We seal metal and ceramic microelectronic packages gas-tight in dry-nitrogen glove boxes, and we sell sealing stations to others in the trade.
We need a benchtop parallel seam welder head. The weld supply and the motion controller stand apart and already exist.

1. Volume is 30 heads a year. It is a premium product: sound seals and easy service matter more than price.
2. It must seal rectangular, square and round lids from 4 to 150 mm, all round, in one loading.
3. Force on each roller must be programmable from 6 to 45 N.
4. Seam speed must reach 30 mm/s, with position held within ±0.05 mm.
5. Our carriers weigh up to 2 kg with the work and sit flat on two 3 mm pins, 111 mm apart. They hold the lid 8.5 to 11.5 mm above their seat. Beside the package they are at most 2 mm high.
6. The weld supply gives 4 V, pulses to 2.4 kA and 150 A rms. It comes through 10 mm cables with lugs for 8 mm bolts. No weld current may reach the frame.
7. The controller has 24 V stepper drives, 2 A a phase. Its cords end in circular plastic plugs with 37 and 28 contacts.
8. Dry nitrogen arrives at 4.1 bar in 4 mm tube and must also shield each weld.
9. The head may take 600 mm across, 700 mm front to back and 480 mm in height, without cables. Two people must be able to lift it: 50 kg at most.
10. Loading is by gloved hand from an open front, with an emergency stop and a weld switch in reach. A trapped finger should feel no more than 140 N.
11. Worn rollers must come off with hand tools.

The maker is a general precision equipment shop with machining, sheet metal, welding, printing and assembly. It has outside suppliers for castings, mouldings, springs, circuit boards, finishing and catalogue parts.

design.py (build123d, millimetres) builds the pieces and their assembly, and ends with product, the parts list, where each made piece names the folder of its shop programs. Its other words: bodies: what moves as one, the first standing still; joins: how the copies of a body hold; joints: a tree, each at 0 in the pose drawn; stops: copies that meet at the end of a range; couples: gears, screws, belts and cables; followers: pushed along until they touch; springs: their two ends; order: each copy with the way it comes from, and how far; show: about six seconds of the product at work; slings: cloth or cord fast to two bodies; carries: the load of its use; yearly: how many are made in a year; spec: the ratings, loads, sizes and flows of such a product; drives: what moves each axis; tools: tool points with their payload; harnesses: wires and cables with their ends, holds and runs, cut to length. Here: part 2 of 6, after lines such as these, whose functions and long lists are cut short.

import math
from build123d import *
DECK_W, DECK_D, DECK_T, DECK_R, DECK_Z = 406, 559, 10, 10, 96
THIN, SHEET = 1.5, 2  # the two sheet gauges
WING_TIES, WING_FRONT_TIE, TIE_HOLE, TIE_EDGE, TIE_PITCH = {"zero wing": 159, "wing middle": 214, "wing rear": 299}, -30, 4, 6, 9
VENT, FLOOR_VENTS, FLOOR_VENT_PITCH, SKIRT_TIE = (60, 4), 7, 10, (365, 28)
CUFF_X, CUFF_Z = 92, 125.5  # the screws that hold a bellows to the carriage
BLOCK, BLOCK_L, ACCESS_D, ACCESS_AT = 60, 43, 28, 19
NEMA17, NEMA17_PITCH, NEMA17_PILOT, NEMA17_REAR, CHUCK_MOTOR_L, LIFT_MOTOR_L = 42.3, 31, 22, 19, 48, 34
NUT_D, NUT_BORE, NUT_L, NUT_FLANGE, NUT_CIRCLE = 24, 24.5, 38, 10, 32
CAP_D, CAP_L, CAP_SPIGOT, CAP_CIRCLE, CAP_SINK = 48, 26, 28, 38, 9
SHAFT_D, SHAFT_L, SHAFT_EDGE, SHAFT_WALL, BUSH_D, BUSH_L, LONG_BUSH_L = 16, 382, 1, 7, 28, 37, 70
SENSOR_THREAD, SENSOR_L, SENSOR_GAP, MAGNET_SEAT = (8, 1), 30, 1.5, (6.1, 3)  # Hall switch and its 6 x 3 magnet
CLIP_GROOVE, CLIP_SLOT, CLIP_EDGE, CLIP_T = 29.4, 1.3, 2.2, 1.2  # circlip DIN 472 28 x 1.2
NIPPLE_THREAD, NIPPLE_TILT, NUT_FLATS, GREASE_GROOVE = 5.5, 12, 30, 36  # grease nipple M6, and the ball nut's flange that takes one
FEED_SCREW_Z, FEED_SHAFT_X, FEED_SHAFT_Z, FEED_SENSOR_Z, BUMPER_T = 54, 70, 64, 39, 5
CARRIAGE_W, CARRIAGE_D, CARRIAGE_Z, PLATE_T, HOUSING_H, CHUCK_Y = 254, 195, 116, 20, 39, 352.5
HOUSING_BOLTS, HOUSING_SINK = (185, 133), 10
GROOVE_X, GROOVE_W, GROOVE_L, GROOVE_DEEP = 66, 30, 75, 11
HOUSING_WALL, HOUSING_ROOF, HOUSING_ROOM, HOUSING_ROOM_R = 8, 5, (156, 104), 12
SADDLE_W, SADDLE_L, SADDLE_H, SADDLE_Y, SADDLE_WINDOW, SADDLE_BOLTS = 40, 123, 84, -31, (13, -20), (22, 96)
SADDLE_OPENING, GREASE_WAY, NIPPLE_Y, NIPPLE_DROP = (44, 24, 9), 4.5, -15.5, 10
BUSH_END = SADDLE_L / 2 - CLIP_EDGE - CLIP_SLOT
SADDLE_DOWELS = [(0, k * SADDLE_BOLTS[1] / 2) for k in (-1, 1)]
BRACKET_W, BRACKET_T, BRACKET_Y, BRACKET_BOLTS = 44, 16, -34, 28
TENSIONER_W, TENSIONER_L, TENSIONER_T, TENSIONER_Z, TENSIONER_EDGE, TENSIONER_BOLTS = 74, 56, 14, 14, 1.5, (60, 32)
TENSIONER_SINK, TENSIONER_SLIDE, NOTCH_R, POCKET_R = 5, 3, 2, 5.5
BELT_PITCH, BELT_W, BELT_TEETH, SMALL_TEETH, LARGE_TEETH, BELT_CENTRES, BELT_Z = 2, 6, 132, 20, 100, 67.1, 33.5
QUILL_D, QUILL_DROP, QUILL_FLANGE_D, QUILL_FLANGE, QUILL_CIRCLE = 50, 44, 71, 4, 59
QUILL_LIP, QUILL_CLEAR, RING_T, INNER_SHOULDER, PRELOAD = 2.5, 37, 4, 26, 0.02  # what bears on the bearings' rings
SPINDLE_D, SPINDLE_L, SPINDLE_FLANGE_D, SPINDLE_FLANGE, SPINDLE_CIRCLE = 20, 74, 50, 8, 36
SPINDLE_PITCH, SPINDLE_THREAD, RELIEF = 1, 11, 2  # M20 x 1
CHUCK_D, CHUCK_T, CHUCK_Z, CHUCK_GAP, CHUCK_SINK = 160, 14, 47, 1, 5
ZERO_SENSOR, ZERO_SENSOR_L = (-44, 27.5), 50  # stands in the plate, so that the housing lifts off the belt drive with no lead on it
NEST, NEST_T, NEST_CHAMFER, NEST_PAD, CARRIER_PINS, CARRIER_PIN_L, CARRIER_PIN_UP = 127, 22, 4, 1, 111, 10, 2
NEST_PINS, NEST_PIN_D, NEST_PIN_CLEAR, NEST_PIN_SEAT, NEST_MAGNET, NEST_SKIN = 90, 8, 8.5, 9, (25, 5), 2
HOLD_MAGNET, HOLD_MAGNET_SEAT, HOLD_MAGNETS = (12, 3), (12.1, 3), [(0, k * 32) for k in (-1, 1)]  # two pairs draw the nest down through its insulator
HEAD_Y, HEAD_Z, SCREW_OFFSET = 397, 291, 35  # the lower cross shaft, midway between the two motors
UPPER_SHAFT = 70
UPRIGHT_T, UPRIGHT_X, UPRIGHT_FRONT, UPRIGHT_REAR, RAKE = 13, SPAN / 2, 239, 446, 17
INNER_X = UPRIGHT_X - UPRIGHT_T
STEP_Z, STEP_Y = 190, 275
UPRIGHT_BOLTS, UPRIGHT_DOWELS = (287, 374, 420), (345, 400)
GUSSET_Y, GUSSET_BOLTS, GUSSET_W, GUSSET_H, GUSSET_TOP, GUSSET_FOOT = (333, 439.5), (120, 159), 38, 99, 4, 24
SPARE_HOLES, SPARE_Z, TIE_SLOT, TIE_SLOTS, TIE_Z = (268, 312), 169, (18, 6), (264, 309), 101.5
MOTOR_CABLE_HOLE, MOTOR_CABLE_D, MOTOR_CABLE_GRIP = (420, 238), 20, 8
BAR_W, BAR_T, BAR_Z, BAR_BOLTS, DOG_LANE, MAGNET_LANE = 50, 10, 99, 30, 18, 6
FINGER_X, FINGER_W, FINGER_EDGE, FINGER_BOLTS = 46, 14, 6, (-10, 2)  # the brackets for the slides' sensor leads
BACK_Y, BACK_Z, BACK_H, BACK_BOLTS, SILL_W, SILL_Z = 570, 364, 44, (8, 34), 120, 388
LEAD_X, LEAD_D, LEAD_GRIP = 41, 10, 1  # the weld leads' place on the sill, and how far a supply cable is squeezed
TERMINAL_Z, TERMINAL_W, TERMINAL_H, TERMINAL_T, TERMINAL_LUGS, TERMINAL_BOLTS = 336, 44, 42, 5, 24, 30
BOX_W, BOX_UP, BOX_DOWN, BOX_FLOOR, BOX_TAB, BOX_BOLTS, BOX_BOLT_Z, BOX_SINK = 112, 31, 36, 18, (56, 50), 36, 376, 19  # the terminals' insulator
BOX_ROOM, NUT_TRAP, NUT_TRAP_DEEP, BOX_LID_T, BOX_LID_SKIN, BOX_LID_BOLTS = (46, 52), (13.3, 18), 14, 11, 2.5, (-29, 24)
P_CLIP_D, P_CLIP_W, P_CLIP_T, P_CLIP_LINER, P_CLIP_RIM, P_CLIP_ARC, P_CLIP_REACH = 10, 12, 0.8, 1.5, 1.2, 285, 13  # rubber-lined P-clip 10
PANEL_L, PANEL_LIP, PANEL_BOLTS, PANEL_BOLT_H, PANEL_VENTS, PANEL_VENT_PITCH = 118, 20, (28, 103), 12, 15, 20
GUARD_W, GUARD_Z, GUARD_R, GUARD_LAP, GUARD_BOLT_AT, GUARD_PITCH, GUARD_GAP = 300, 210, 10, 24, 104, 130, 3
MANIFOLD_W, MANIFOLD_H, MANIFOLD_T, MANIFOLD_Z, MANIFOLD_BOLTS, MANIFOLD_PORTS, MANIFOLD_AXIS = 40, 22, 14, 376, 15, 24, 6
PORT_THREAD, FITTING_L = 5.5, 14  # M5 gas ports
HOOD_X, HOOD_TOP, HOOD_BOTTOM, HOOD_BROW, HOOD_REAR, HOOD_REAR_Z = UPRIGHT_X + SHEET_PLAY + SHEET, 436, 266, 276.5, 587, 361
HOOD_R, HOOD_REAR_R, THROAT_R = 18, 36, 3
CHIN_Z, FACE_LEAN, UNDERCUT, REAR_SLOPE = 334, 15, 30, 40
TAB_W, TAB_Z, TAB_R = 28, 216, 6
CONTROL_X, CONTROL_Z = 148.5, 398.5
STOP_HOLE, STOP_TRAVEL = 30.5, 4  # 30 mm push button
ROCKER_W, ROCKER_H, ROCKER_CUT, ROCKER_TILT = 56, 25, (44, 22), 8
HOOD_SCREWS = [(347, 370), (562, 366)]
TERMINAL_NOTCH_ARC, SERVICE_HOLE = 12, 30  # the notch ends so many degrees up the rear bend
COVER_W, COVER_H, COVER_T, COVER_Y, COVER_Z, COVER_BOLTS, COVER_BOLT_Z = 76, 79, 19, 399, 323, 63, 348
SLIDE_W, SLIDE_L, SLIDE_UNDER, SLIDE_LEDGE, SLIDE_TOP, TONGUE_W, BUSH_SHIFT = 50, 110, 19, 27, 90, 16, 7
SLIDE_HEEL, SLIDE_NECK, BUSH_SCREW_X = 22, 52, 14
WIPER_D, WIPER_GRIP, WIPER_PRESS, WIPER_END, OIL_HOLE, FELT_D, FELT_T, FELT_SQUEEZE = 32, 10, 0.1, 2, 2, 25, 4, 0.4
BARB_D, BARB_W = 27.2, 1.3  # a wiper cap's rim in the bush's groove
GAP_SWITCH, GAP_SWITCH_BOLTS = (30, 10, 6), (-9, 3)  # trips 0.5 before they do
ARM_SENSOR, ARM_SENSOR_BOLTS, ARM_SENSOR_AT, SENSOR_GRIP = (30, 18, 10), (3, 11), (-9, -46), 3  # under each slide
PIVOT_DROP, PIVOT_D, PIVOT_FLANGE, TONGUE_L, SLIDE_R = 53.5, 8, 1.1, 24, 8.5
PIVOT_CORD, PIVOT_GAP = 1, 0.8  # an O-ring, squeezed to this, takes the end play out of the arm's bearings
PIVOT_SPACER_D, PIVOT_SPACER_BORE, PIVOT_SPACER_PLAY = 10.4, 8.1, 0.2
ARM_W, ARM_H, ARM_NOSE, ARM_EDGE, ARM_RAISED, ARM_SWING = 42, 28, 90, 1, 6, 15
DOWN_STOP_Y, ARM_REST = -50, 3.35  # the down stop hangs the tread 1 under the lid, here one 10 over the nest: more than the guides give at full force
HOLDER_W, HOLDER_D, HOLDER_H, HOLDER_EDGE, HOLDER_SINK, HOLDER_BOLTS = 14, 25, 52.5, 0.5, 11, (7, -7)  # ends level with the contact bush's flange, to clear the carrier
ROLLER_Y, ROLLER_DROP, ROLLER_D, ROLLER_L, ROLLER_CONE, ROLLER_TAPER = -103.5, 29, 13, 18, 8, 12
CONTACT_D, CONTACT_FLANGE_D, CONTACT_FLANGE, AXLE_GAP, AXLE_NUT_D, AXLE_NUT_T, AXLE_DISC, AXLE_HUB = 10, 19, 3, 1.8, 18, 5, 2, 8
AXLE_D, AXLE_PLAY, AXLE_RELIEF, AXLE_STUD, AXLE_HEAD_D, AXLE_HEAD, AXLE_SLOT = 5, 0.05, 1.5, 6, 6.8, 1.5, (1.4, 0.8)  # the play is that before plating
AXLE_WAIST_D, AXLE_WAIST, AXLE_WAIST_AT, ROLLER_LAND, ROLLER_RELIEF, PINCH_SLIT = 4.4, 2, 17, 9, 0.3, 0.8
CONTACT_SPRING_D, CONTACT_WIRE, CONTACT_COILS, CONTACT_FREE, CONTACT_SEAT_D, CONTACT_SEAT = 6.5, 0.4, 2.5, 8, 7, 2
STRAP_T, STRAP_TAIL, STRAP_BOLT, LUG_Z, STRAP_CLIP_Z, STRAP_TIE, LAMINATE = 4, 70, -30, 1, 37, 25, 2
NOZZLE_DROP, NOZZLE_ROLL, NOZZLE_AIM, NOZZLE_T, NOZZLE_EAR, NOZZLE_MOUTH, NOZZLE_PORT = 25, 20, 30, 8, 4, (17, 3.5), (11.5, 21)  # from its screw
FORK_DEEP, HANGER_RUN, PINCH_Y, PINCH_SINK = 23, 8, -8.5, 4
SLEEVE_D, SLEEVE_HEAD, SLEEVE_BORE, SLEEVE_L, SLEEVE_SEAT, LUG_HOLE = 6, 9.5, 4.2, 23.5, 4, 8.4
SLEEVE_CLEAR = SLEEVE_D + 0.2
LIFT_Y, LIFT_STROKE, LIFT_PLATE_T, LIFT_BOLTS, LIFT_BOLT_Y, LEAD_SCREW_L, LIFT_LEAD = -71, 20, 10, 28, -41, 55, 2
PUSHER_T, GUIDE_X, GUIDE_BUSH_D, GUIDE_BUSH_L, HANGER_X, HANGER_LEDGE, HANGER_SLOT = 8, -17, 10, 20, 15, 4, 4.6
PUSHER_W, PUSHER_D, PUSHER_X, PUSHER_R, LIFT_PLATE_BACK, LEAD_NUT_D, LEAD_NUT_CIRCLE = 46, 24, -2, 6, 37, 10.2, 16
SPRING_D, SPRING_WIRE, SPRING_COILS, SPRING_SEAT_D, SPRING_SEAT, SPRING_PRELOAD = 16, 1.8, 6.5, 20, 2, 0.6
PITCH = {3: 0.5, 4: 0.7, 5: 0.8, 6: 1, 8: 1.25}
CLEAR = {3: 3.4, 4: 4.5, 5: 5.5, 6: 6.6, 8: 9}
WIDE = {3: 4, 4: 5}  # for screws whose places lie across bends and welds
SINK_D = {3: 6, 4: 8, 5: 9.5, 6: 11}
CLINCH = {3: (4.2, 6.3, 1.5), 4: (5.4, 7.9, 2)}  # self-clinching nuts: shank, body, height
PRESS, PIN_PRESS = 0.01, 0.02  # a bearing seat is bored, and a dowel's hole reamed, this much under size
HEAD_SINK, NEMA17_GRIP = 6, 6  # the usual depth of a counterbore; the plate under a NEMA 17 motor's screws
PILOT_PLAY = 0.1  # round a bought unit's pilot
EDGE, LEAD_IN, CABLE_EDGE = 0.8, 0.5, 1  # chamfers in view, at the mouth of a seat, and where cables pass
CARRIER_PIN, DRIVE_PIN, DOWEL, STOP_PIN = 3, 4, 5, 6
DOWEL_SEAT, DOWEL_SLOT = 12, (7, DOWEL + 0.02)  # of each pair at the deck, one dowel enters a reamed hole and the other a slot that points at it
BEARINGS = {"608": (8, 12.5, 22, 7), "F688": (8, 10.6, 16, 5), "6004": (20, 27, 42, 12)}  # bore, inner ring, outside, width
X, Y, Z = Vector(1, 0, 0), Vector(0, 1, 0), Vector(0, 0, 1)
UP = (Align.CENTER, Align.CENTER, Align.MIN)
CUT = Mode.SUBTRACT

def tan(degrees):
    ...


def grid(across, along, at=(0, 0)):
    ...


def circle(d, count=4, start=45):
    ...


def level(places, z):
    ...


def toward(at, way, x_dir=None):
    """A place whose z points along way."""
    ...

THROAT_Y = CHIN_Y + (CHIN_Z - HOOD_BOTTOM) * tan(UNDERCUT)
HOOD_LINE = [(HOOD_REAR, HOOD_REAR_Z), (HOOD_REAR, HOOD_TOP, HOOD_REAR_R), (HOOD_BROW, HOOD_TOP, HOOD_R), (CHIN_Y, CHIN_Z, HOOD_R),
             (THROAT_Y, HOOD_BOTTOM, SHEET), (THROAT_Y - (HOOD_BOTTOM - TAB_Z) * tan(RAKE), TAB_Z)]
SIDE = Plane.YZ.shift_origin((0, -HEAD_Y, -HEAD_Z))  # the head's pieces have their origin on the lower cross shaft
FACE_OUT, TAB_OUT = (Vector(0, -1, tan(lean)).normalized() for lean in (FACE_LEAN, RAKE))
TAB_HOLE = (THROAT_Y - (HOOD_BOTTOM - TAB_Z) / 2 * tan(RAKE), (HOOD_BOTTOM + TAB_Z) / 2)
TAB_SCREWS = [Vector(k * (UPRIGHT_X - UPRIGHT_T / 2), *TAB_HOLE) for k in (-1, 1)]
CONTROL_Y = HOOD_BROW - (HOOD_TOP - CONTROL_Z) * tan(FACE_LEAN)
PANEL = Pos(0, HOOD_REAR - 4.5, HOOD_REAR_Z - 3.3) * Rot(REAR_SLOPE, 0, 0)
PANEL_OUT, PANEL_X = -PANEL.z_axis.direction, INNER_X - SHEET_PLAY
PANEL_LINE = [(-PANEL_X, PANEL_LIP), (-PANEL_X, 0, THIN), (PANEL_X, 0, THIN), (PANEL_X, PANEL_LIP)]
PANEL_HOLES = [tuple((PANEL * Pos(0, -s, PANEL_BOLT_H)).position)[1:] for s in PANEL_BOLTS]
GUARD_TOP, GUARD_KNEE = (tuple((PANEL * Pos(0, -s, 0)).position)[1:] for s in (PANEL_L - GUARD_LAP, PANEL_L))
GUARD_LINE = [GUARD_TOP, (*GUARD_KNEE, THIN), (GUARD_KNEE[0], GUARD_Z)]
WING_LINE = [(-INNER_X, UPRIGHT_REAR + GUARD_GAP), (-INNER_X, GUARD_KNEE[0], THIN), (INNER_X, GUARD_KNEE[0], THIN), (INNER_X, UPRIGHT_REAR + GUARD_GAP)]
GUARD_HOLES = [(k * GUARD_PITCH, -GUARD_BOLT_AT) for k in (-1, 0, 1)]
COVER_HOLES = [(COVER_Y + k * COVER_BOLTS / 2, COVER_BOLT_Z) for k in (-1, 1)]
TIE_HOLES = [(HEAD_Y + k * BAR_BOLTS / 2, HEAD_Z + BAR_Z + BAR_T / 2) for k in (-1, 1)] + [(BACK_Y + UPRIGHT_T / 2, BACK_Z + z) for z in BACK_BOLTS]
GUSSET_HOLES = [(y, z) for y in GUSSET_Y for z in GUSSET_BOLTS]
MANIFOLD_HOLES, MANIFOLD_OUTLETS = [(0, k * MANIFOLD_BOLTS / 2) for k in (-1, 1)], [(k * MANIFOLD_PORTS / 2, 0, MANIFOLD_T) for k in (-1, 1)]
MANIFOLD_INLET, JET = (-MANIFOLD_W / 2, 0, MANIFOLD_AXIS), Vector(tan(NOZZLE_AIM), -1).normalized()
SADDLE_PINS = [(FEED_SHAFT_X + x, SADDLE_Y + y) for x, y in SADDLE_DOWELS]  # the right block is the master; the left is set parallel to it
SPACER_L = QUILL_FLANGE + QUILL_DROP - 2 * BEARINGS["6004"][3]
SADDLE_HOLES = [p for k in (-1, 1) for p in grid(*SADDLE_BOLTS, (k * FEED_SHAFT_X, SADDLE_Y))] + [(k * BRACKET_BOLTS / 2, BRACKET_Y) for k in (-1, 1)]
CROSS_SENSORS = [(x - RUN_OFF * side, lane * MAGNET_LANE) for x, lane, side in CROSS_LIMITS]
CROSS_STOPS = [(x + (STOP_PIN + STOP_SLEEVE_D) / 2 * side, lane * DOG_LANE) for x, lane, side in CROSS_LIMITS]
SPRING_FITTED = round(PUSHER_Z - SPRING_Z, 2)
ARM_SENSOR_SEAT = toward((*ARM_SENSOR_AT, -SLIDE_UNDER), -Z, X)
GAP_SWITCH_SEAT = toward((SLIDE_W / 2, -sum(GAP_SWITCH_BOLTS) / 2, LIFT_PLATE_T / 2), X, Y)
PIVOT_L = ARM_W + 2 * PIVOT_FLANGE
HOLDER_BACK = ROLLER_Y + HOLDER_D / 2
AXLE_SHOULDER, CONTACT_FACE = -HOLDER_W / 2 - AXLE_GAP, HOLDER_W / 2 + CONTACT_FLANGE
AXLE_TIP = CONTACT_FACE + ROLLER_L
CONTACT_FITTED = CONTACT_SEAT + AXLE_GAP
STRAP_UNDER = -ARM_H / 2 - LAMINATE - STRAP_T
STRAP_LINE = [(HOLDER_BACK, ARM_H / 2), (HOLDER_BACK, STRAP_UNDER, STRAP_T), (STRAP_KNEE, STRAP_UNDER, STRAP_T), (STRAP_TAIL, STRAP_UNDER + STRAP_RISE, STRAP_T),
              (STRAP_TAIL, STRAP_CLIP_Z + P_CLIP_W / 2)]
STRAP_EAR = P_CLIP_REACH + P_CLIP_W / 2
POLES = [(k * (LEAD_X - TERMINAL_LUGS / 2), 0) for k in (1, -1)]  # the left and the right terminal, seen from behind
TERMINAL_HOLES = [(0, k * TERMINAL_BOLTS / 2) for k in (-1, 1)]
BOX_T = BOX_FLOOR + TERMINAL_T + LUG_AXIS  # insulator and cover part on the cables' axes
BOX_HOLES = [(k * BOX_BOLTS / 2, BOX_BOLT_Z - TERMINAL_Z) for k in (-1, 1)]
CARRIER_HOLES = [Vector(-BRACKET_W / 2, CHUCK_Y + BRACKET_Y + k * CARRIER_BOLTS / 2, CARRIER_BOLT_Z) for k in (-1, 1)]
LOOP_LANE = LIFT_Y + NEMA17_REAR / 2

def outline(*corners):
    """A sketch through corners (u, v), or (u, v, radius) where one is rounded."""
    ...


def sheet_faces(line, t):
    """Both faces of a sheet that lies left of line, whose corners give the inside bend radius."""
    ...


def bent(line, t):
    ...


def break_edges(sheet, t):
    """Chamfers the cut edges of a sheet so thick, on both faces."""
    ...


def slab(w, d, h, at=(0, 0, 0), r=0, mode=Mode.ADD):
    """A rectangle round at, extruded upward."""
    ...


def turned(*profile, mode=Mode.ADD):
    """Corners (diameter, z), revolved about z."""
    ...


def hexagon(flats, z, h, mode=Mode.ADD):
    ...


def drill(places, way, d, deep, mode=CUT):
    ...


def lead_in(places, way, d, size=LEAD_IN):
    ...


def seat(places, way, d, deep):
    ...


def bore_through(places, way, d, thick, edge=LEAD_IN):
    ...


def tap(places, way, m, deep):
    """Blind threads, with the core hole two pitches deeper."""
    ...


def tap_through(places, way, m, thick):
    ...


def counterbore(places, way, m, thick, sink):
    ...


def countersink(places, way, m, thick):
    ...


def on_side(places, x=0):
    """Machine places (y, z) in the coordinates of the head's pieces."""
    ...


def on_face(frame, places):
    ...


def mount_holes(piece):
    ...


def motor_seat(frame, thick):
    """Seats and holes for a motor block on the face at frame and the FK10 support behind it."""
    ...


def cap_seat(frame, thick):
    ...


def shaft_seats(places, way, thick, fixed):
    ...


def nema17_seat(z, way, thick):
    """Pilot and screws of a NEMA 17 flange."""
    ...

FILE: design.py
def make_bush_block():  # two ball bushes and their spacer between circlips
    axis, flag = FEED_SHAFT_Z - CARRIAGE_Z, FEED_SENSOR_Z - CARRIAGE_Z
    with BuildPart() as block:
        slab(SADDLE_W, SADDLE_L, -SADDLE_H)
        with BuildSketch(Plane.YZ), Locations(SADDLE_WINDOW):  # the way to the chain carrier's screws
            RectangleRounded(*SADDLE_OPENING)
        extrude(amount=SADDLE_W / 2, both=True, mode=CUT)
        bore_through([(0, -SADDLE_L / 2, axis)], Y, BUSH_D, SADDLE_L)
        for k in (-1, 1):
            drill([(0, k * BUSH_END, axis)], Y * k, CLIP_GROOVE, CLIP_SLOT)
            drill([(0, k * SADDLE_L / 2, flag)], Y * -k, *MAGNET_SEAT)
        tap([(SADDLE_W / 2, NIPPLE_Y, -NIPPLE_DROP)], -X, 6, NIPPLE_THREAD + 2)  # the grease nipple is reached between deck and carriage
        drill([(SADDLE_W / 2, NIPPLE_Y, -NIPPLE_DROP)], -X, 6 - PITCH[6], SADDLE_W / 2 + 3)
        drill([(0, NIPPLE_Y)], -Z, GREASE_WAY, -axis)  # the carriage plate shuts its top
        tap(grid(*SADDLE_BOLTS), -Z, 5, 13)
        drill(SADDLE_DOWELS, -Z, DOWEL - PIN_PRESS, 11)
    return block.part


def make_bush_spacer():  # its groove and cross holes lead the grease to both bushes
    half, d, bore, groove = BUSH_END - BUSH_L, BUSH_D - 0.1, SHAFT_D + 4, GREASE_GROOVE / 2
    with BuildPart() as spacer:
        turned((bore, -half), (d - 1, -half), (d, 0.5 - half), (d, -groove), (d - 3, -groove), (d - 3, groove), (d, groove), (d, half - 0.5), (d - 1, half), (bore, half))
        drill([(-BUSH_D / 2, 0, 0)], X, 3, BUSH_D)
    return spacer.part


def make_nut_bracket():
    axis = FEED_SCREW_Z - CARRIAGE_Z
    with BuildPart() as bracket:
        slab(BRACKET_W, BRACKET_T, axis - 19)
        chamfer(bracket.edges().filter_by(Axis.Y).group_by(Axis.Z)[0], 4)
        bore_through([(0, -BRACKET_T / 2, axis)], Y, NUT_BORE, BRACKET_T)
        tap_through([(x, -BRACKET_T / 2, axis + z) for x, z in circle(NUT_CIRCLE)], Y, 4, BRACKET_T)
        tap([(k * BRACKET_BOLTS / 2, 0) for k in (-1, 1)], -Z, 5, 13)
        tap([hole - (0, CHUCK_Y + BRACKET_Y, CARRIAGE_Z) for hole in CARRIER_HOLES], X, 3, 9)
    return bracket.part


# ---------------------------------------------------------------- carriage and chuck
def make_carriage_plate():
    with BuildPart() as plate:
        slab(CARRIAGE_W, CARRIAGE_D, PLATE_T)
        chamfer(plate.edges().filter_by(Axis.Z), 1)
        slab(TENSIONER_W + 0.4, 2 * TENSIONER_L + 4, PLATE_T, (0, -CARRIAGE_D / 2, TENSIONER_Z), POCKET_R, CUT)
        slab(NEMA17 + 2, NEMA17 + 5, PLATE_T, (0, -BELT_CENTRES, 0), POCKET_R, CUT)
        tap_through(grid(*TENSIONER_BOLTS, (0, -BELT_CENTRES)), Z, 4, TENSIONER_Z)
        seat([(0, 0, PLATE_T)], -Z, QUILL_D, PLATE_T)
        tap(level(circle(QUILL_CIRCLE, 4, 0), PLATE_T), -Z, 4, 14)
        tap_through([ZERO_SENSOR], Z, SENSOR_THREAD[0], PLATE_T)
        drill(SADDLE_PINS, Z, DOWEL, PLATE_T)
        counterbore(level(SADDLE_HOLES, PLATE_T), -Z, 5, PLATE_T, HEAD_SINK)
        tap_through(grid(*HOUSING_BOLTS), Z, 6, PLATE_T)
        for k in (-1, 1):
            tap([(x, k * CARRIAGE_D / 2, CUFF_Z - CARRIAGE_Z) for x in (-CUFF_X, CUFF_X)], Y * -k, 3, 9)
    return plate.part


def make_carriage_housing():
    floor = CHUCK_Z - PLATE_T - SENSOR_GAP
    with BuildPart() as housing:
        slab(CARRIAGE_W, CARRIAGE_D, HOUSING_H)
        chamfer(housing.edges().filter_by(Axis.Z), 1)
        chamfer(housing.edges().group_by(Axis.Z)[-1], EDGE)
        drill([(0, 0, floor)], Z, CHUCK_D + 2 * CHUCK_GAP, HOUSING_H)
        slab(GROOVE_W, 2 * GROOVE_L, GROOVE_DEEP, (GROOVE_X, -CARRIAGE_D / 2, HOUSING_H - GROOVE_DEEP), 6, CUT)
        with BuildSketch(Plane.XZ.offset(CARRIAGE_D / 2)):  # the belt tensioner ends in the front face
            RectangleRounded(TENSIONER_W + 0.4, 2 * (TENSIONER_Z + TENSIONER_T - PLATE_T) + 0.4, NOTCH_R)
        extrude(amount=-10, mode=CUT)
        with BuildSketch():  # room for the belt drive
            RectangleRounded(HOUSING_ROOM[0], CARRIAGE_D - 2 * HOUSING_WALL, HOUSING_ROOM_R)
            RectangleRounded(CARRIAGE_W - 2 * HOUSING_WALL, HOUSING_ROOM[1], HOUSING_ROOM_R)
        extrude(amount=floor - HOUSING_ROOF, mode=CUT)
        drill([(0, 0)], Z, SPINDLE_FLANGE_D + 4 * CHUCK_GAP, HOUSING_H)
        drill([ZERO_SENSOR], Z, CLEAR[8], floor)
        counterbore(level(grid(*HOUSING_BOLTS), HOUSING_H), -Z, 6, HOUSING_H, HOUSING_SINK)
    return housing.part


def make_belt_tensioner():
    with BuildPart() as plate:
        slab(TENSIONER_W, TENSIONER_L, TENSIONER_T, (0, BELT_CENTRES - CARRIAGE_D / 2 - 1 + TENSIONER_L / 2, 0))
        chamfer(plate.edges().filter_by(Axis.Z).group_by(Axis.Y)[-1], 3.5)
        chamfer(plate.edges().filter_by(Axis.Y).group_by(Axis.Z)[-1], TENSIONER_EDGE)
        nema17_seat(TENSIONER_T, -Z, TENSIONER_T)
        for width, z in ((CLEAR[4], 0), (SINK_D[4], TENSIONER_T - TENSIONER_SINK)):
            with BuildSketch(Plane.XY.offset(z)), Locations(*grid(*TENSIONER_BOLTS)):
                SlotCenterToCenter(TENSIONER_SLIDE, width, rotation=90)
            extrude(amount=TENSIONER_T, mode=CUT)
    return plate.part


def make_quill():  # one bore takes both 6004 bearings; the chuck's load ends on its lip
    bore, body, end = BEARINGS["6004"][2] - PRESS, QUILL_D - 0.04, -QUILL_DROP - QUILL_LIP
    with BuildPart() as quill:
        turned((QUILL_CLEAR, end), (body - 2, end), (body, end + 1), (body, 0), (QUILL_FLANGE_D, 0), (QUILL_FLANGE_D, QUILL_FLANGE), (bore, QUILL_FLANGE),
               (bore, -QUILL_DROP), (QUILL_CLEAR, -QUILL_DROP))
        lead_in([(0, 0, QUILL_FLANGE)], -Z, bore)
        drill(circle(QUILL_CIRCLE, 4, 0), Z, CLEAR[4], QUILL_FLANGE)
    return quill.part


def spacer_ring(bore, outside, length):
    with BuildPart() as ring:
        Cylinder(outside / 2, length, align=UP)
        chamfer(ring.edges().filter_by(GeomType.CIRCLE), LEAD_IN)
        Hole(bore / 2)
    return ring.part


def make_outer_spacer():  # between the bearings' outer rings
    return spacer_ring(QUILL_CLEAR, BEARINGS["6004"][2] - 0.1, SPACER_L)


def make_inner_spacer():  # ground shorter than the outer one, which sets the preload
    return spacer_ring(SPINDLE_D + 0.1, INNER_SHOULDER, SPACER_L - PRELOAD)


def make_bearing_ring():  # keeps the bearings in the quill
    with BuildPart() as ring:
        add(spacer_ring(QUILL_CLEAR, QUILL_FLANGE_D, RING_T))
        countersink(level(circle(QUILL_CIRCLE, 4, 0), RING_T), -Z, 4, RING_T)
    return ring.part


def make_spindle():  # journal 20 k5
    end, journal, pilot = -SPINDLE_L, SPINDLE_D + PRESS, SPINDLE_D - 0.04
    with BuildPart() as spindle:
        turned((0, end), (SPINDLE_D - 2, end), (SPINDLE_D, end + 1), (SPINDLE_D, end + SPINDLE_THREAD), (journal, end + SPINDLE_THREAD), (journal, 0), (SPINDLE_FLANGE_D, 0),
               (SPINDLE_FLANGE_D, SPINDLE_FLANGE), (pilot, SPINDLE_FLANGE), (pilot, SPINDLE_FLANGE + 3.5), (pilot - 1, SPINDLE_FLANGE + 4), (0, SPINDLE_FLANGE + 4))
        for root, z in ((SPINDLE_D - 1.6, end + SPINDLE_THREAD), (SPINDLE_D - 0.6, -RELIEF)):  # run-outs of thread and grinding wheel
            turned((root, z), (SPINDLE_D + 2, z), (SPINDLE_D + 2, z + RELIEF), (root, z + RELIEF), mode=CUT)
        tap_through(circle(SPINDLE_CIRCLE), Z, 4, SPINDLE_FLANGE)
        drill([(SPINDLE_CIRCLE / 2, 0)], Z, DRIVE_PIN - PIN_PRESS, SPINDLE_FLANGE)  # drives from the pulley
    return spindle.part


def make_chuck():
    with BuildPart() as chuck:
        Cylinder(CHUCK_D / 2, CHUCK_T, align=UP)
        chamfer(chuck.edges().filter_by(GeomType.CIRCLE), EDGE)
        bore_through([(0, 0)], Z, SPINDLE_D, CHUCK_T)
        counterbore(level(circle(SPINDLE_CIRCLE), CHUCK_T), -Z, 4, CHUCK_T, CHUCK_SINK)
        drill([(k * NEST_PINS / 2, 0, CHUCK_T) for k in (-1, 1)], -Z, NEST_PIN_D, NEST_PIN_SEAT)
        drill([ZERO_SENSOR], Z, *MAGNET_SEAT)
        drill(level(HOLD_MAGNETS, CHUCK_T), -Z, *HOLD_MAGNET_SEAT)
    return chuck.part


def make_nest_insulator():
    with BuildPart() as pad:
        slab(NEST - 9, NEST - 9, NEST_PAD, r=12)
        drill([(k * NEST_PINS / 2, 0) for k in (-1, 1)], Z, NEST_PIN_CLEAR, NEST_PAD)
        drill([(0, 0)], Z, SPINDLE_FLANGE_D, NEST_PAD)
    return pad.part


def make_nest_pin():  # insulating; set in epoxy with the nest as its jig
    with BuildPart() as pin:
        d, length = NEST_PIN_D - 0.05, 2 * NEST_PIN_SEAT
        turned((0, 0), (NEST_PIN_D - 1, 0), (d, 1), (d, length - 2), (NEST_PIN_D - 2, length), (0, length))
    return pin.part


def make_nest():  # for lids up to 150; their carrier holds them 8.5 to 11.5 over its face, and is no higher than the pins where the holders pass
    with BuildPart() as nest:
        slab(NEST, NEST, NEST_T)
        chamfer(nest.edges().filter_by(Axis.Z), NEST_CHAMFER)
        chamfer(nest.edges().group_by(Axis.Z)[-1], 0.5)
        drill([(0, k * CARRIER_PINS / 2, NEST_T) for k in (-1, 1)], -Z, CARRIER_PIN - PIN_PRESS, CARRIER_PIN_L - CARRIER_PIN_UP + 1)
        drill([(k * NEST_PINS / 2, 0) for k in (-1, 1)], Z, NEST_PIN_D, NEST_PIN_SEAT + 1)
        drill(HOLD_MAGNETS, Z, *HOLD_MAGNET_SEAT)
        drill([(0, 0)], Z, NEST_MAGNET[0] + 0.2, NEST_T - NEST_SKIN)  # a magnet under the face holds the package
    return nest.part


# ---------------------------------------------------------------- frame of the head
def upright_plate(way, fixed):
    """What both uprights share, from the outer face at x = 0 inward along way."""
    top, rear, throat = HOOD_TOP - SHEET, HOOD_REAR - SHEET - 1, THROAT_Y + 3
    slope = lambda y: HOOD_REAR_Z - (HOOD_REAR - y) * tan(REAR_SLOPE)
    under_tab = lambda y: HOOD_BOTTOM + (y - THROAT_Y) / tan(RAKE) - SHEET / TAB_OUT.Z
    extrude(SIDE * outline(
        (UPRIGHT_FRONT, DECK_Z), (UPRIGHT_REAR, DECK_Z), (UPRIGHT_REAR, slope(UPRIGHT_REAR), 12), (rear, slope(rear)), (rear, top, HOOD_REAR_R), (throat + 12, top),
        (throat, top - 12), (throat, under_tab(throat), 12), (STEP_Y, under_tab(STEP_Y)), (STEP_Y, STEP_Z, 3),
        (UPRIGHT_FRONT + (STEP_Z - DECK_Z) * tan(RAKE), STEP_Z)), UPRIGHT_T, way)
    middle = way.X * UPRIGHT_T / 2
    shaft_seats([(0, 0, 0), (0, 0, UPPER_SHAFT)], way, UPRIGHT_T, fixed)
    counterbore(on_side(GUSSET_HOLES + TIE_HOLES), way, 5, UPRIGHT_T, HEAD_SINK)
    tap_through(on_side(HOOD_SCREWS + COVER_HOLES + PANEL_HOLES), way, 4, UPRIGHT_T)
    tap([Vector(at) - TAB_OUT * SHEET for at in on_side([TAB_HOLE], middle)], -TAB_OUT, 3, 8)
    drill(on_side([(y, SPARE_Z) for y in SPARE_HOLES]), way, CLEAR[5], UPRIGHT_T)
    with BuildSketch(SIDE) as slots, Locations(*[(y, TIE_Z) for y in TIE_SLOTS]):
        SlotOverall(*TIE_SLOT)
    extrude(slots.sketch, UPRIGHT_T, way, mode=CUT)
    tap(on_side([(y, DECK_Z) for y in UPRIGHT_BOLTS], middle), Z, 6, 17)


def make_left_upright():
    with BuildPart() as upright:
        upright_plate(X, fixed=True)
        drill(on_side([(y, DECK_Z) for y in UPRIGHT_DOWELS], UPRIGHT_T / 2), Z, DOWEL - PIN_PRESS, DOWEL_SEAT)
        for k in (-1, 1):
            motor_seat(toward((0, k * SCREW_OFFSET, 0), X, Z), UPRIGHT_T)
        bore_through(on_side([MOTOR_CABLE_HOLE]), X, MOTOR_CABLE_D, UPRIGHT_T, CABLE_EDGE)
        mount_holes("upright")
    return upright.part


def make_right_upright():
    with BuildPart() as upright:
        upright_plate(-X, fixed=False)
        for k in (-1, 1):
            cap_seat(toward((0, k * SCREW_OFFSET, 0), X, Z), UPRIGHT_T)
    return upright.part


def make_gusset():
    with BuildPart() as gusset:
        extrude(Plane.XZ * outline((0, 0), (GUSSET_W, 0), (GUSSET_TOP, GUSSET_H), (0, GUSSET_H)), UPRIGHT_T / 2, both=True)
        tap([(0, 0, z - DECK_Z) for z in GUSSET_BOLTS], X, 5, 10.5)
        tap([(GUSSET_FOOT, 0, 0)], Z, 6, 17)
    return gusset.part


def make_sensor_bar():  # ties the uprights and carries the cross slides' limit switches and stops
    with BuildPart() as bar:
        slab(2 * INNER_X, BAR_W, BAR_T)
        tap_through(CROSS_SENSORS, Z, SENSOR_THREAD[0], BAR_T)
        drill(CROSS_STOPS, Z, STOP_PIN - PIN_PRESS, BAR_T)
        tap([(k * FINGER_X, y, BAR_T) for k in (-1, 1) for y in FINGER_BOLTS], -Z, 3, 6)
        mount_holes("bar")
        for k in (-1, 1):
            tap([(k * INNER_X, i * BAR_BOLTS / 2, BAR_T / 2) for i in (-1, 1)], X * -k, 5, 15)
    return bar.part


def make_lead_bracket():  # holds the fixed end of the sensor leads' loop over the lift motor
    front, back = LOOP_LANE - TIE_PITCH / 2 - FINGER_EDGE, FINGER_BOLTS[-1] + FINGER_EDGE
    with BuildPart() as bracket:
        slab(FINGER_W, back - front, SHEET, (0, (front + back) / 2, 0), 3)
        drill([(0, y) for y in FINGER_BOLTS], Z, CLEAR[3], SHEET)
        drill([(0, LOOP_LANE + k * TIE_PITCH / 2) for k in (-1, 1)], Z, TIE_HOLE, SHEET)
    return bracket.part


def make_back_plate():  # the weld leads are clipped to its sill
    sill, front = SILL_Z - BACK_Z, -UPRIGHT_T / 2
    with BuildPart() as plate:
        slab(2 * INNER_X, UPRIGHT_T, BACK_H)
        with BuildSketch(Plane.XZ), Locations((0, BACK_H)):
            RectangleRounded(SILL_W, 2 * (BACK_H - sill), 6.5)
        extrude(amount=UPRIGHT_T, both=True, mode=CUT)
        tap([(k * (LEAD_X - P_CLIP_REACH), 0, sill) for k in (-1, 1)], -Z, 5, 9)
        tap_through([(x, front, BOX_BOLT_Z - BACK_Z) for x, _ in BOX_HOLES], Y, 5, UPRIGHT_T)
        tap([(x, front, MANIFOLD_Z - BACK_Z + z) for x, z in MANIFOLD_HOLES], Y, 3, 8)
        mount_holes("back plate")
        for k in (-1, 1):
            tap([(k * INNER_X, 0, z) for z in BACK_BOLTS], X * -k, 5, 15)
    return plate.part


def terminal_rooms(z, deep):
    """A room for each pole in the face at z, with a way for its lead above and a groove that grips its supply cable below."""
    way = math.copysign(1, deep)
    for x, _ in POLES:
        out = math.copysign(TERMINAL_LUGS / 2, x)
        slab(*BOX_ROOM, deep, (x, 0, z), POCKET_R, CUT)
        slab(LEAD_D + 1, BOX_UP, way * (LEAD_D + 1) / 2, (x + out, BOX_UP / 2, z), mode=CUT)
        slab(LEAD_D + 1, BOX_DOWN, way * (LEAD_D - LEAD_GRIP) / 2, (x - out, -BOX_DOWN / 2, z), mode=CUT)


def make_terminal_insulator():
    side = [(BOX_W / 2, -BOX_DOWN, 3), (BOX_W / 2, BOX_UP, 3), (BOX_TAB[0] / 2, BOX_UP, POCKET_R), (BOX_TAB[0] / 2, BOX_TAB[1], 3)]
    with BuildPart() as block:
        extrude(outline(*[(k * x, *rest) for k in (1, -1) for x, *rest in side[::k]]), BOX_T, Z)
        terminal_rooms(BOX_T, BOX_FLOOR - BOX_T)
        for x, _ in POLES:
            tap([(x + u, v, BOX_FLOOR) for u, v in TERMINAL_HOLES], -Z, 5, 12.5)
            for k in (-1, 1):  # keeps an M8 nut from turning
                slab(*NUT_TRAP, -NUT_TRAP_DEEP, (x + k * TERMINAL_LUGS / 2, 0, BOX_FLOOR), 4.5, CUT)
        counterbore(level(BOX_HOLES, BOX_T), -Z, 5, BOX_T, BOX_SINK)
        tap([(0, y, BOX_T) for y in BOX_LID_BOLTS], -Z, 4, 12.5)
    return block.part

def make_terminal_cover():
    with BuildPart() as cover:
        slab(BOX_W, BOX_UP + BOX_DOWN, BOX_LID_T, (0, (BOX_UP - BOX_DOWN) / 2, 0), 3)
        terminal_rooms(0, BOX_LID_T - BOX_LID_SKIN)
        counterbore([(0, y, BOX_LID_T) for y in BOX_LID_BOLTS], -Z, 4, BOX_LID_T, HEAD_SINK)
    return cover.part


def make_weld_terminal():  # takes the M8 cable lugs of a weld lead and of the supply
    with BuildPart() as bar:
        slab(TERMINAL_W, TERMINAL_H, TERMINAL_T, r=3)
        drill([(k * TERMINAL_LUGS / 2, 0) for k in (-1, 1)], Z, CLEAR[8], TERMINAL_T)
        drill(TERMINAL_HOLES, Z, CLEAR[5], TERMINAL_T)
    return bar.part


def make_rear_panel(brushed=True):  # closes the hood's overhang from below
    with BuildPart() as panel:
        extrude(Plane.XZ * bent(PANEL_LINE, THIN), PANEL_L, -Y)
        for k in (-1, 1):
            slab(4 * THIN + 1, 40, PANEL_LIP, (k * PANEL_X, 0, 0), mode=CUT)  # the lips stop short of the back plate
        with BuildSketch(), Locations((0, -PANEL_L / 2)), GridLocations(PANEL_VENT_PITCH, 0, PANEL_VENTS, 1):
            SlotOverall(*VENT, rotation=90)
        extrude(amount=THIN, mode=CUT)
        if brushed:
            break_edges(panel, THIN)
        for k in (-1, 1):
            drill([(k * PANEL_X, -s, PANEL_BOLT_H) for s in PANEL_BOLTS], X * -k, WIDE[4], THIN)
        drill(GUARD_HOLES, Z, CLINCH[4][0], THIN)
    return panel.part


def make_rear_guard(brushed=True):  # keeps hands from the weld lugs and the rear cross screw
    front, root, rear, top = UPRIGHT_REAR + GUARD_GAP, GUARD_KNEE[0] - THIN, GUARD_KNEE[0] + THIN, GUARD_KNEE[1] - GUARD_GAP
    with BuildPart() as guard:
        extrude(Plane.XY.offset(GUARD_Z) * bent(WING_LINE, THIN), top - GUARD_Z, Z)
        shoulder, tip = (top - run * tan(REAR_SLOPE) for run in (THIN, root - front))  # the slope starts clear of the bend
        wing = outline((rear, GUARD_Z), (rear, shoulder), (root - THIN, shoulder), (front, tip, GUARD_R), (front, GUARD_Z, GUARD_R))
        extrude(Plane.YZ * wing, UPRIGHT_X, both=True, mode=Mode.INTERSECT)  # the wings shut the sides under the uprights' overhang
        extrude(Plane.YZ * bent(GUARD_LINE, THIN), GUARD_W / 2, both=True)
        if brushed:
            break_edges(guard, THIN)
        drill(on_face(PANEL, GUARD_HOLES), PANEL_OUT, CLEAR[4], THIN)
    return guard.part


def make_gas_manifold():  # shares the nitrogen between the two nozzles
    core = 5 - PITCH[5]
    with BuildPart() as manifold:
        slab(MANIFOLD_W, MANIFOLD_H, MANIFOLD_T, r=2)
        for ports, way, deep in (([MANIFOLD_INLET], X, (MANIFOLD_W + MANIFOLD_PORTS) / 2 + 3), (MANIFOLD_OUTLETS, -Z, MANIFOLD_T - MANIFOLD_AXIS + 3)):
            tap(ports, way, 5, PORT_THREAD)
            drill(ports, way, core, deep)
        drill(MANIFOLD_HOLES, Z, CLEAR[3], MANIFOLD_T)
    return manifold.part


# ---------------------------------------------------------------- hood
def make_hood(brushed=True):
    face = Plane(origin=on_side([(CONTROL_Y, CONTROL_Z)])[0], x_dir=X, z_dir=FACE_OUT)
    chin = Plane(origin=on_side([(THROAT_Y, HOOD_BOTTOM)])[0], x_dir=X, z_dir=(0, -1, -tan(UNDERCUT)))
    rear_bend = Plane(origin=on_side([(HOOD_REAR - HOOD_REAR_R, HOOD_TOP - HOOD_REAR_R)])[0], x_dir=-X, z_dir=(0, 1, tan(TERMINAL_NOTCH_ARC)))
    with BuildPart() as hood:
        extrude(SIDE * bent(HOOD_LINE, SHEET), HOOD_X, both=True)
        with BuildSketch(chin), Locations((0, THROAT_R + SHEET / 2)):  # the throat between the two tabs
            RectangleRounded(2 * (HOOD_X - TAB_W), 60, THROAT_R, align=(Align.CENTER, Align.MAX))
        extrude(amount=60, both=True, mode=CUT)
        tips = [e for e in hood.edges() if e.length < 2 * SHEET and e.center().Z < TAB_Z - HEAD_Z + 1 and abs(e.center().X) < HOOD_X - 1]
        fillet(tips, TAB_R)
        with BuildSketch(rear_bend):  # passes the weld leads and their terminals
            RectangleRounded(BOX_W + 4, HOOD_TOP - HOOD_REAR_Z, 4, align=(Align.CENTER, Align.MAX))
        extrude(amount=2 * HOOD_REAR_R, mode=CUT)
        if brushed:
            break_edges(hood, SHEET)
        drill([at - (0, HEAD_Y, HEAD_Z) for at in TAB_SCREWS], -TAB_OUT, WIDE[3], SHEET)
        with BuildSketch(face):
            with Locations((CONTROL_X, 0)):
                Circle(STOP_HOLE / 2)
            with Locations((-CONTROL_X, 0)):
                Rectangle(*ROCKER_CUT)
        extrude(amount=2 * SHEET, both=True, mode=CUT)
    return hood.part


def hood_side(way, notch_w, notch_h):
    """A side sheet inside the hood's edge, notched so that the hood lifts off over what stands out from the upright."""
    inside = sheet_faces(HOOD_LINE, SHEET)[1]
    foot = HOOD_REAR - (HOOD_REAR_Z - HOOD_BOTTOM) / tan(REAR_SLOPE)
    extrude(SIDE * outline(*inside[:4], (THROAT_Y + SHEET / math.cos(math.radians(UNDERCUT)), HOOD_BOTTOM), (foot, HOOD_BOTTOM)), SHEET, way)
    extrude(Plane.YZ * outline((-notch_w / 2, -BLOCK), (notch_w / 2, -BLOCK), (notch_w / 2, notch_h, 2), (-notch_w / 2, notch_h, 2)), SHEET, way, mode=CUT)
    drill(on_side(HOOD_SCREWS + COVER_HOLES), way, WIDE[4], SHEET)


def make_left_hood_side(brushed=True):
    with BuildPart() as side:
        hood_side(-X, 2 * SCREW_OFFSET + BLOCK + 3, BLOCK / 2 + 1.5)
        drill([(0, 0, UPPER_SHAFT)], -X, SERVICE_HOLE, SHEET)  # the way to the upper shaft's screw
        if brushed:
            break_edges(side, SHEET)
    return side.part


def make_right_hood_side(brushed=True):
    with BuildPart() as side:
        hood_side(X, 2 * SCREW_OFFSET + CAP_D + 3, CAP_D / 2 + 1.5)
        if brushed:
            break_edges(side, SHEET)
    return side.part


def make_side_cover():
    holes = [(k * COVER_BOLTS / 2, COVER_BOLT_Z - COVER_Z, COVER_T) for k in (-1, 1)]
    with BuildPart() as cover:
        slab(COVER_W, COVER_H, COVER_T, (0, COVER_H / 2, 0))
        chamfer(cover.edges().filter_by(Axis.Z).group_by(Axis.Y)[-1], 4)
        slab(COVER_BOLTS - 14, COVER_H - 10, COVER_T - 4, (0, COVER_H / 2, 0), 8, CUT)
        counterbore(holes, -Z, 4, COVER_T, HEAD_SINK)
    return cover.part


# ---------------------------------------------------------------- cross slides, lifts, arms and electrodes
def make_cross_slide():  # the left one takes its nut in the front bore, the right one in the rear
    half, tower = SLIDE_L / 2, BAR_W / 2
    with BuildPart() as slide:
        extrude(Plane.YZ * outline((-half, -SLIDE_UNDER, 1), (half, -SLIDE_UNDER, 4), (half, SLIDE_HEEL), (tower, SLIDE_NECK, 10), (tower, SLIDE_TOP), (-tower, SLIDE_TOP),
                                   (-tower, SLIDE_LEDGE, SLIDE_R), (-half, SLIDE_LEDGE)), SLIDE_W / 2, both=True)
        with BuildSketch(Plane.YZ) as tongue:  # the arm swings on it
            SlotCenterPoint((0, -PIVOT_DROP / 2), (0, -PIVOT_DROP), TONGUE_L)
            Rectangle(BAR_W, 2 * SLIDE_UNDER)
            fillet([v for v in tongue.vertices() if abs(v.X) < tower and v.Y > -PIVOT_DROP / 2], SLIDE_R)
        extrude(amount=TONGUE_W / 2, both=True)
        bore_through([(-SLIDE_W / 2, 0, z) for z in (0, UPPER_SHAFT)], X, BUSH_D, SLIDE_W)
        drill([(-TONGUE_W / 2, 0, -PIVOT_DROP)], X, PIVOT_D, TONGUE_W)
        for k in (-1, 1):
            bore_through([(-SLIDE_W / 2, k * SCREW_OFFSET, 0)], X, NUT_BORE, SLIDE_W)
            tap([(k * SLIDE_W / 2, k * SCREW_OFFSET + y, z) for y, z in circle(NUT_CIRCLE)], X * -k, 4, 12)
            drill([(0, k * DOG_LANE, SLIDE_TOP)], -Z, STOP_PIN - PIN_PRESS, 10)
            drill([(0, k * MAGNET_LANE, SLIDE_TOP)], -Z, *MAGNET_SEAT)
            tap([(k * LIFT_BOLTS / 2, LIFT_BOLT_Y, SLIDE_LEDGE)], -Z, 5, 11.5)
        tap_through([(BUSH_SCREW_X, 0, -SLIDE_UNDER)], Z, 4, SLIDE_UNDER)
        tap_through([(0, tower, UPPER_SHAFT)], -Y, 4, tower)
        tap_through([(0, TONGUE_L / 2, -PIVOT_DROP)], -Y, 4, TONGUE_L / 2)
        tap([(HANGER_X, DOWN_STOP_Y, -SLIDE_UNDER)], Z, 4, 16)
        tap(on_face(ARM_SENSOR_SEAT, [(u, 0) for u in ARM_SENSOR_BOLTS]), Z, 3, 6)
        mount_holes("slide")
    return slide.part


def make_wiper_cap():  # snapped on a cross bush; its felt ring wipes and oils the shaft, and is filled through the cross hole
    seat_d, bore, end = BUSH_D - WIPER_PRESS, SHAFT_D + 1, FELT_T + WIPER_END
    with BuildPart() as cap:
        turned((BARB_D, -WIPER_GRIP), (WIPER_D, -WIPER_GRIP), (WIPER_D, end - EDGE), (WIPER_D - 2 * EDGE, end), (bore, end), (bore, FELT_T), (FELT_D, FELT_T), (FELT_D, 0),
               (seat_d, 0), (seat_d, BARB_W - WIPER_GRIP), (BARB_D, BARB_W - WIPER_GRIP))
        lead_in([(0, 0, -WIPER_GRIP)], Z, BARB_D)
        drill([(0, 0, FELT_T / 2)], X, OIL_HOLE, WIPER_D / 2)
    return cap.part


def make_lift_plate():
    with BuildPart() as plate:
        slab(SLIDE_W, LIFT_PLATE_BACK + NEMA17 / 2, LIFT_PLATE_T, (0, (LIFT_PLATE_BACK - NEMA17 / 2) / 2, 0), 3)
        nema17_seat(0, Z, LIFT_PLATE_T)
        drill([(k * LIFT_BOLTS / 2, LIFT_BOLT_Y - LIFT_Y) for k in (-1, 1)], Z, CLEAR[5], LIFT_PLATE_T)
        tap_through([(GUIDE_X, 0)], Z, 5, LIFT_PLATE_T)
        tap(on_face(GAP_SWITCH_SEAT, [(u, 0) for u in GAP_SWITCH_BOLTS]), -X, 3, 6)
        mount_holes("lift plate")
    return plate.part


def make_pusher():  # presses on the force spring going down, and picks the arm up by the lift stop
    with BuildPart() as pusher:
        slab(PUSHER_W, PUSHER_D, PUSHER_T, (PUSHER_X, 0, 0), PUSHER_R)
        drill([(0, 0)], Z, LEAD_NUT_D + 2 * PILOT_PLAY, PUSHER_T)
        tap_through(circle(LEAD_NUT_CIRCLE), Z, 3, PUSHER_T)
        drill([(GUIDE_X, 0)], Z, GUIDE_BUSH_D, PUSHER_T)
        tap_through([(HANGER_X, 0)], Z, 4, PUSHER_T)
    return pusher.part


def make_force_spring():  # 5.7 N/mm
    return tube(SPRING_D - 2 * SPRING_WIRE, SPRING_D, SPRING_FITTED)


def make_arm():
    top, back = ARM_H / 2, HOLDER_BACK + STRAP_T + LAMINATE
    with BuildPart() as arm:
        with BuildSketch(Plane.YZ):
            Rectangle(ARM_NOSE, ARM_H, align=(Align.MAX, Align.CENTER))
            Circle(top)
        extrude(amount=ARM_W / 2, both=True)
        chamfer(arm.edges().filter_by(Axis.Z).group_by(Axis.Y)[0], ARM_EDGE)
        slab(HOLDER_W + 6, 20, ARM_H, (0, back - 10, -top), mode=CUT)  # takes the strap's tab and its insulator
        slab(TONGUE_W + 1, 2 * FORK_DEEP, ARM_H, (0, 0, -top), POCKET_R, CUT)  # the fork
        bore_through([(-ARM_W / 2, 0, 0)], X, BEARINGS["F688"][2] - PRESS, ARM_W, 0.3)  # both flanged bearings
        drill([(0, back, z) for z in HOLDER_BOLTS], Y, SLEEVE_D, SLEEVE_SEAT)  # the sleeves dowel the holder
        tap([(0, back + SLEEVE_SEAT, z) for z in HOLDER_BOLTS], Y, 4, 9)
        drill([(0, LIFT_Y - 1, top)], -Z, SPRING_SEAT_D, SPRING_SEAT)
        for width, deep in ((HANGER_SLOT, ARM_H), (SINK_D[4], ARM_H - HANGER_LEDGE)):  # the heads of lift stop and down stop lie under ledges
            with BuildSketch(Plane.XY.offset(-top)), Locations((HANGER_X, LIFT_Y), (HANGER_X, DOWN_STOP_Y)):
                SlotCenterToCenter(HANGER_RUN, width, rotation=90)
            extrude(amount=deep, mode=CUT)
        drill([(0, STRAP_BOLT, top)], -Z, SLEEVE_D, ARM_H)
        drill([(0, STRAP_BOLT, top)], -Z, SLEEVE_HEAD, HEAD_SINK)
    return arm.part


def make_pivot_pin():  # its head lies outward and takes the cone's thrust
    d, end = PIVOT_D - 0.01, PIVOT_L + PIVOT_GAP
    with BuildPart() as pin:
        turned((0, -2), (9.5, -2), (10.5, -1.5), (10.5, 0), (d, 0), (d, end - 0.3), (d - 0.6, end), (0, end))
        tap([(0, 0, end)], -Z, 5, 9)
    return pin.part


def make_pivot_spacer():  # keeps the fork off the tongue if a knock shifts the pin under its set screw
    return tube(PIVOT_SPACER_BORE, PIVOT_SPACER_D, (PIVOT_L - TONGUE_W) / 2 - BEARINGS["F688"][3] - PIVOT_SPACER_PLAY)


def make_electrode_holder():
    top, front = ROLLER_DROP + ARM_H / 2, -HOLDER_D / 2
    with BuildPart() as holder:
        slab(HOLDER_W, HOLDER_D, -HOLDER_H, (0, 0, top))
        chamfer(holder.edges().filter_by(Axis.Z).group_by(Axis.Y)[0], HOLDER_EDGE)
        drill([(-HOLDER_W / 2, 0, 0)], X, CONTACT_D, HOLDER_W)
        places = [(0, front, ROLLER_DROP + z) for z in HOLDER_BOLTS]
        drill(places, Y, SLEEVE_D, HOLDER_D)
        drill(places, Y, SLEEVE_HEAD, HOLDER_SINK)
        counterbore([(0, PINCH_Y, top - HOLDER_H)], Z, 3, HOLDER_H - top, PINCH_SINK)  # the pinch screw
        tap([(0, PINCH_Y, 0)], Z, 3, 8)
        tap([(0, -front, ROLLER_DROP - NOZZLE_DROP)], -Y, 3, 5)  # the purge nozzle
        slab(HOLDER_W, HOLDER_D / 2, PINCH_SLIT, (0, front / 2, -PINCH_SLIT / 2), mode=CUT)
    return holder.part


def make_holder_insulator():
    with BuildPart() as plate:
        slab(HOLDER_W + 2, ARM_H - STRAP_T, LAMINATE, r=1)
        drill([(0, z) for z in HOLDER_BOLTS], Z, SLEEVE_CLEAR, LAMINATE)
    return plate.part


def make_strap_insulator():
    with BuildPart() as plate:
        slab(HOLDER_W + 4, 14, LAMINATE, r=1)
        drill([(0, 0)], Z, SLEEVE_CLEAR, LAMINATE)
    return plate.part


def make_insulating_sleeve():
    with BuildPart() as sleeve:
        head, d = SLEEVE_HEAD - 0.4, SLEEVE_D - 0.02
        turned((SLEEVE_BORE, LAMINATE), (head, LAMINATE), (head, 0), (d, 0), (d, -SLEEVE_L), (SLEEVE_BORE, -SLEEVE_L))
    return sleeve.part


def make_weld_strap():  # carries the current under the arm
    with BuildPart() as strap:
        extrude(Plane.YZ * bent(STRAP_LINE, STRAP_T), HOLDER_W / 2, both=True)
        with BuildSketch(Plane.XZ.offset(-STRAP_TAIL)), Locations((0, STRAP_CLIP_Z)):  # ears for the lead's clip and the hose's tie
            RectangleRounded(2 * STRAP_EAR, P_CLIP_W, 3)
        extrude(amount=STRAP_T)
        tap_through([(k * P_CLIP_REACH, STRAP_TAIL, STRAP_CLIP_Z) for k in (-1, 1)], -Y, 5, STRAP_T)
        drill([(0, HOLDER_BACK, z) for z in HOLDER_BOLTS], Y, SLEEVE_CLEAR, STRAP_T)
        tap_through([(0, STRAP_BOLT, STRAP_UNDER)], Z, 4, STRAP_T)
        drill([(0, STRAP_TAIL, LUG_Z)], -Y, LUG_HOLE, STRAP_T)
    return strap.part


def make_contact_bush():  # its bore passes the current to the axle, and its flange to the roller's land
    half = HOLDER_W / 2
    with BuildPart() as bush:
        turned((AXLE_D, -half), (CONTACT_D - 0.6, -half), (CONTACT_D - 0.02, 0.3 - half), (CONTACT_D - 0.02, half), (CONTACT_FLANGE_D, half),
               (CONTACT_FLANGE_D, half + CONTACT_FLANGE - 1), (CONTACT_FLANGE_D - 2, half + CONTACT_FLANGE), (AXLE_D, half + CONTACT_FLANGE))
        drill([(0, 0, -half)], Z, CONTACT_SEAT_D, CONTACT_SEAT)  # the spring's seat
    return bush.part


def make_contact_spring():  # 1.7 N, so light that the lid still turns the roller at the least weld force
    return tube(CONTACT_SPRING_D - 2 * CONTACT_WIRE, CONTACT_SPRING_D, CONTACT_FITTED)


def make_roller_axle():  # stands still, with its journal under the tread; the contact spring draws its head against the roller
    d, head, end = AXLE_D - AXLE_PLAY, AXLE_TIP - AXLE_HEAD, AXLE_SHOULDER - AXLE_STUD
    with BuildPart() as axle:
        turned((0, end), (3, end), (4, end + 0.5), (4, AXLE_SHOULDER), (d, AXLE_SHOULDER), (d, head), (AXLE_HEAD_D, head), (AXLE_HEAD_D, AXLE_TIP), (0, AXLE_TIP))
        for root, z, wide in ((3, AXLE_SHOULDER - AXLE_RELIEF, AXLE_RELIEF), (AXLE_WAIST_D, AXLE_WAIST_AT, AXLE_WAIST)):  # the thread's run-out, and a store of silver grease
            turned((root, z), (AXLE_D, z), (AXLE_D, z + wide), (root, z + wide), mode=CUT)
        slab(AXLE_HEAD_D + 1, AXLE_SLOT[0], -AXLE_SLOT[1], (0, 0, AXLE_TIP), mode=CUT)
    return axle.part


def make_axle_nut():  # tightened on the axle's shoulder; seats the contact spring
    with BuildPart() as nut:
        turned((0, 0), (AXLE_NUT_D, 0), (AXLE_NUT_D, AXLE_DISC - LEAD_IN), (AXLE_NUT_D - 2 * LEAD_IN, AXLE_DISC), (0, AXLE_DISC))
        hexagon(AXLE_HUB, 0, AXLE_NUT_T)
        tap_through([(0, 0)], Z, 4, AXLE_NUT_T)
    return nut.part
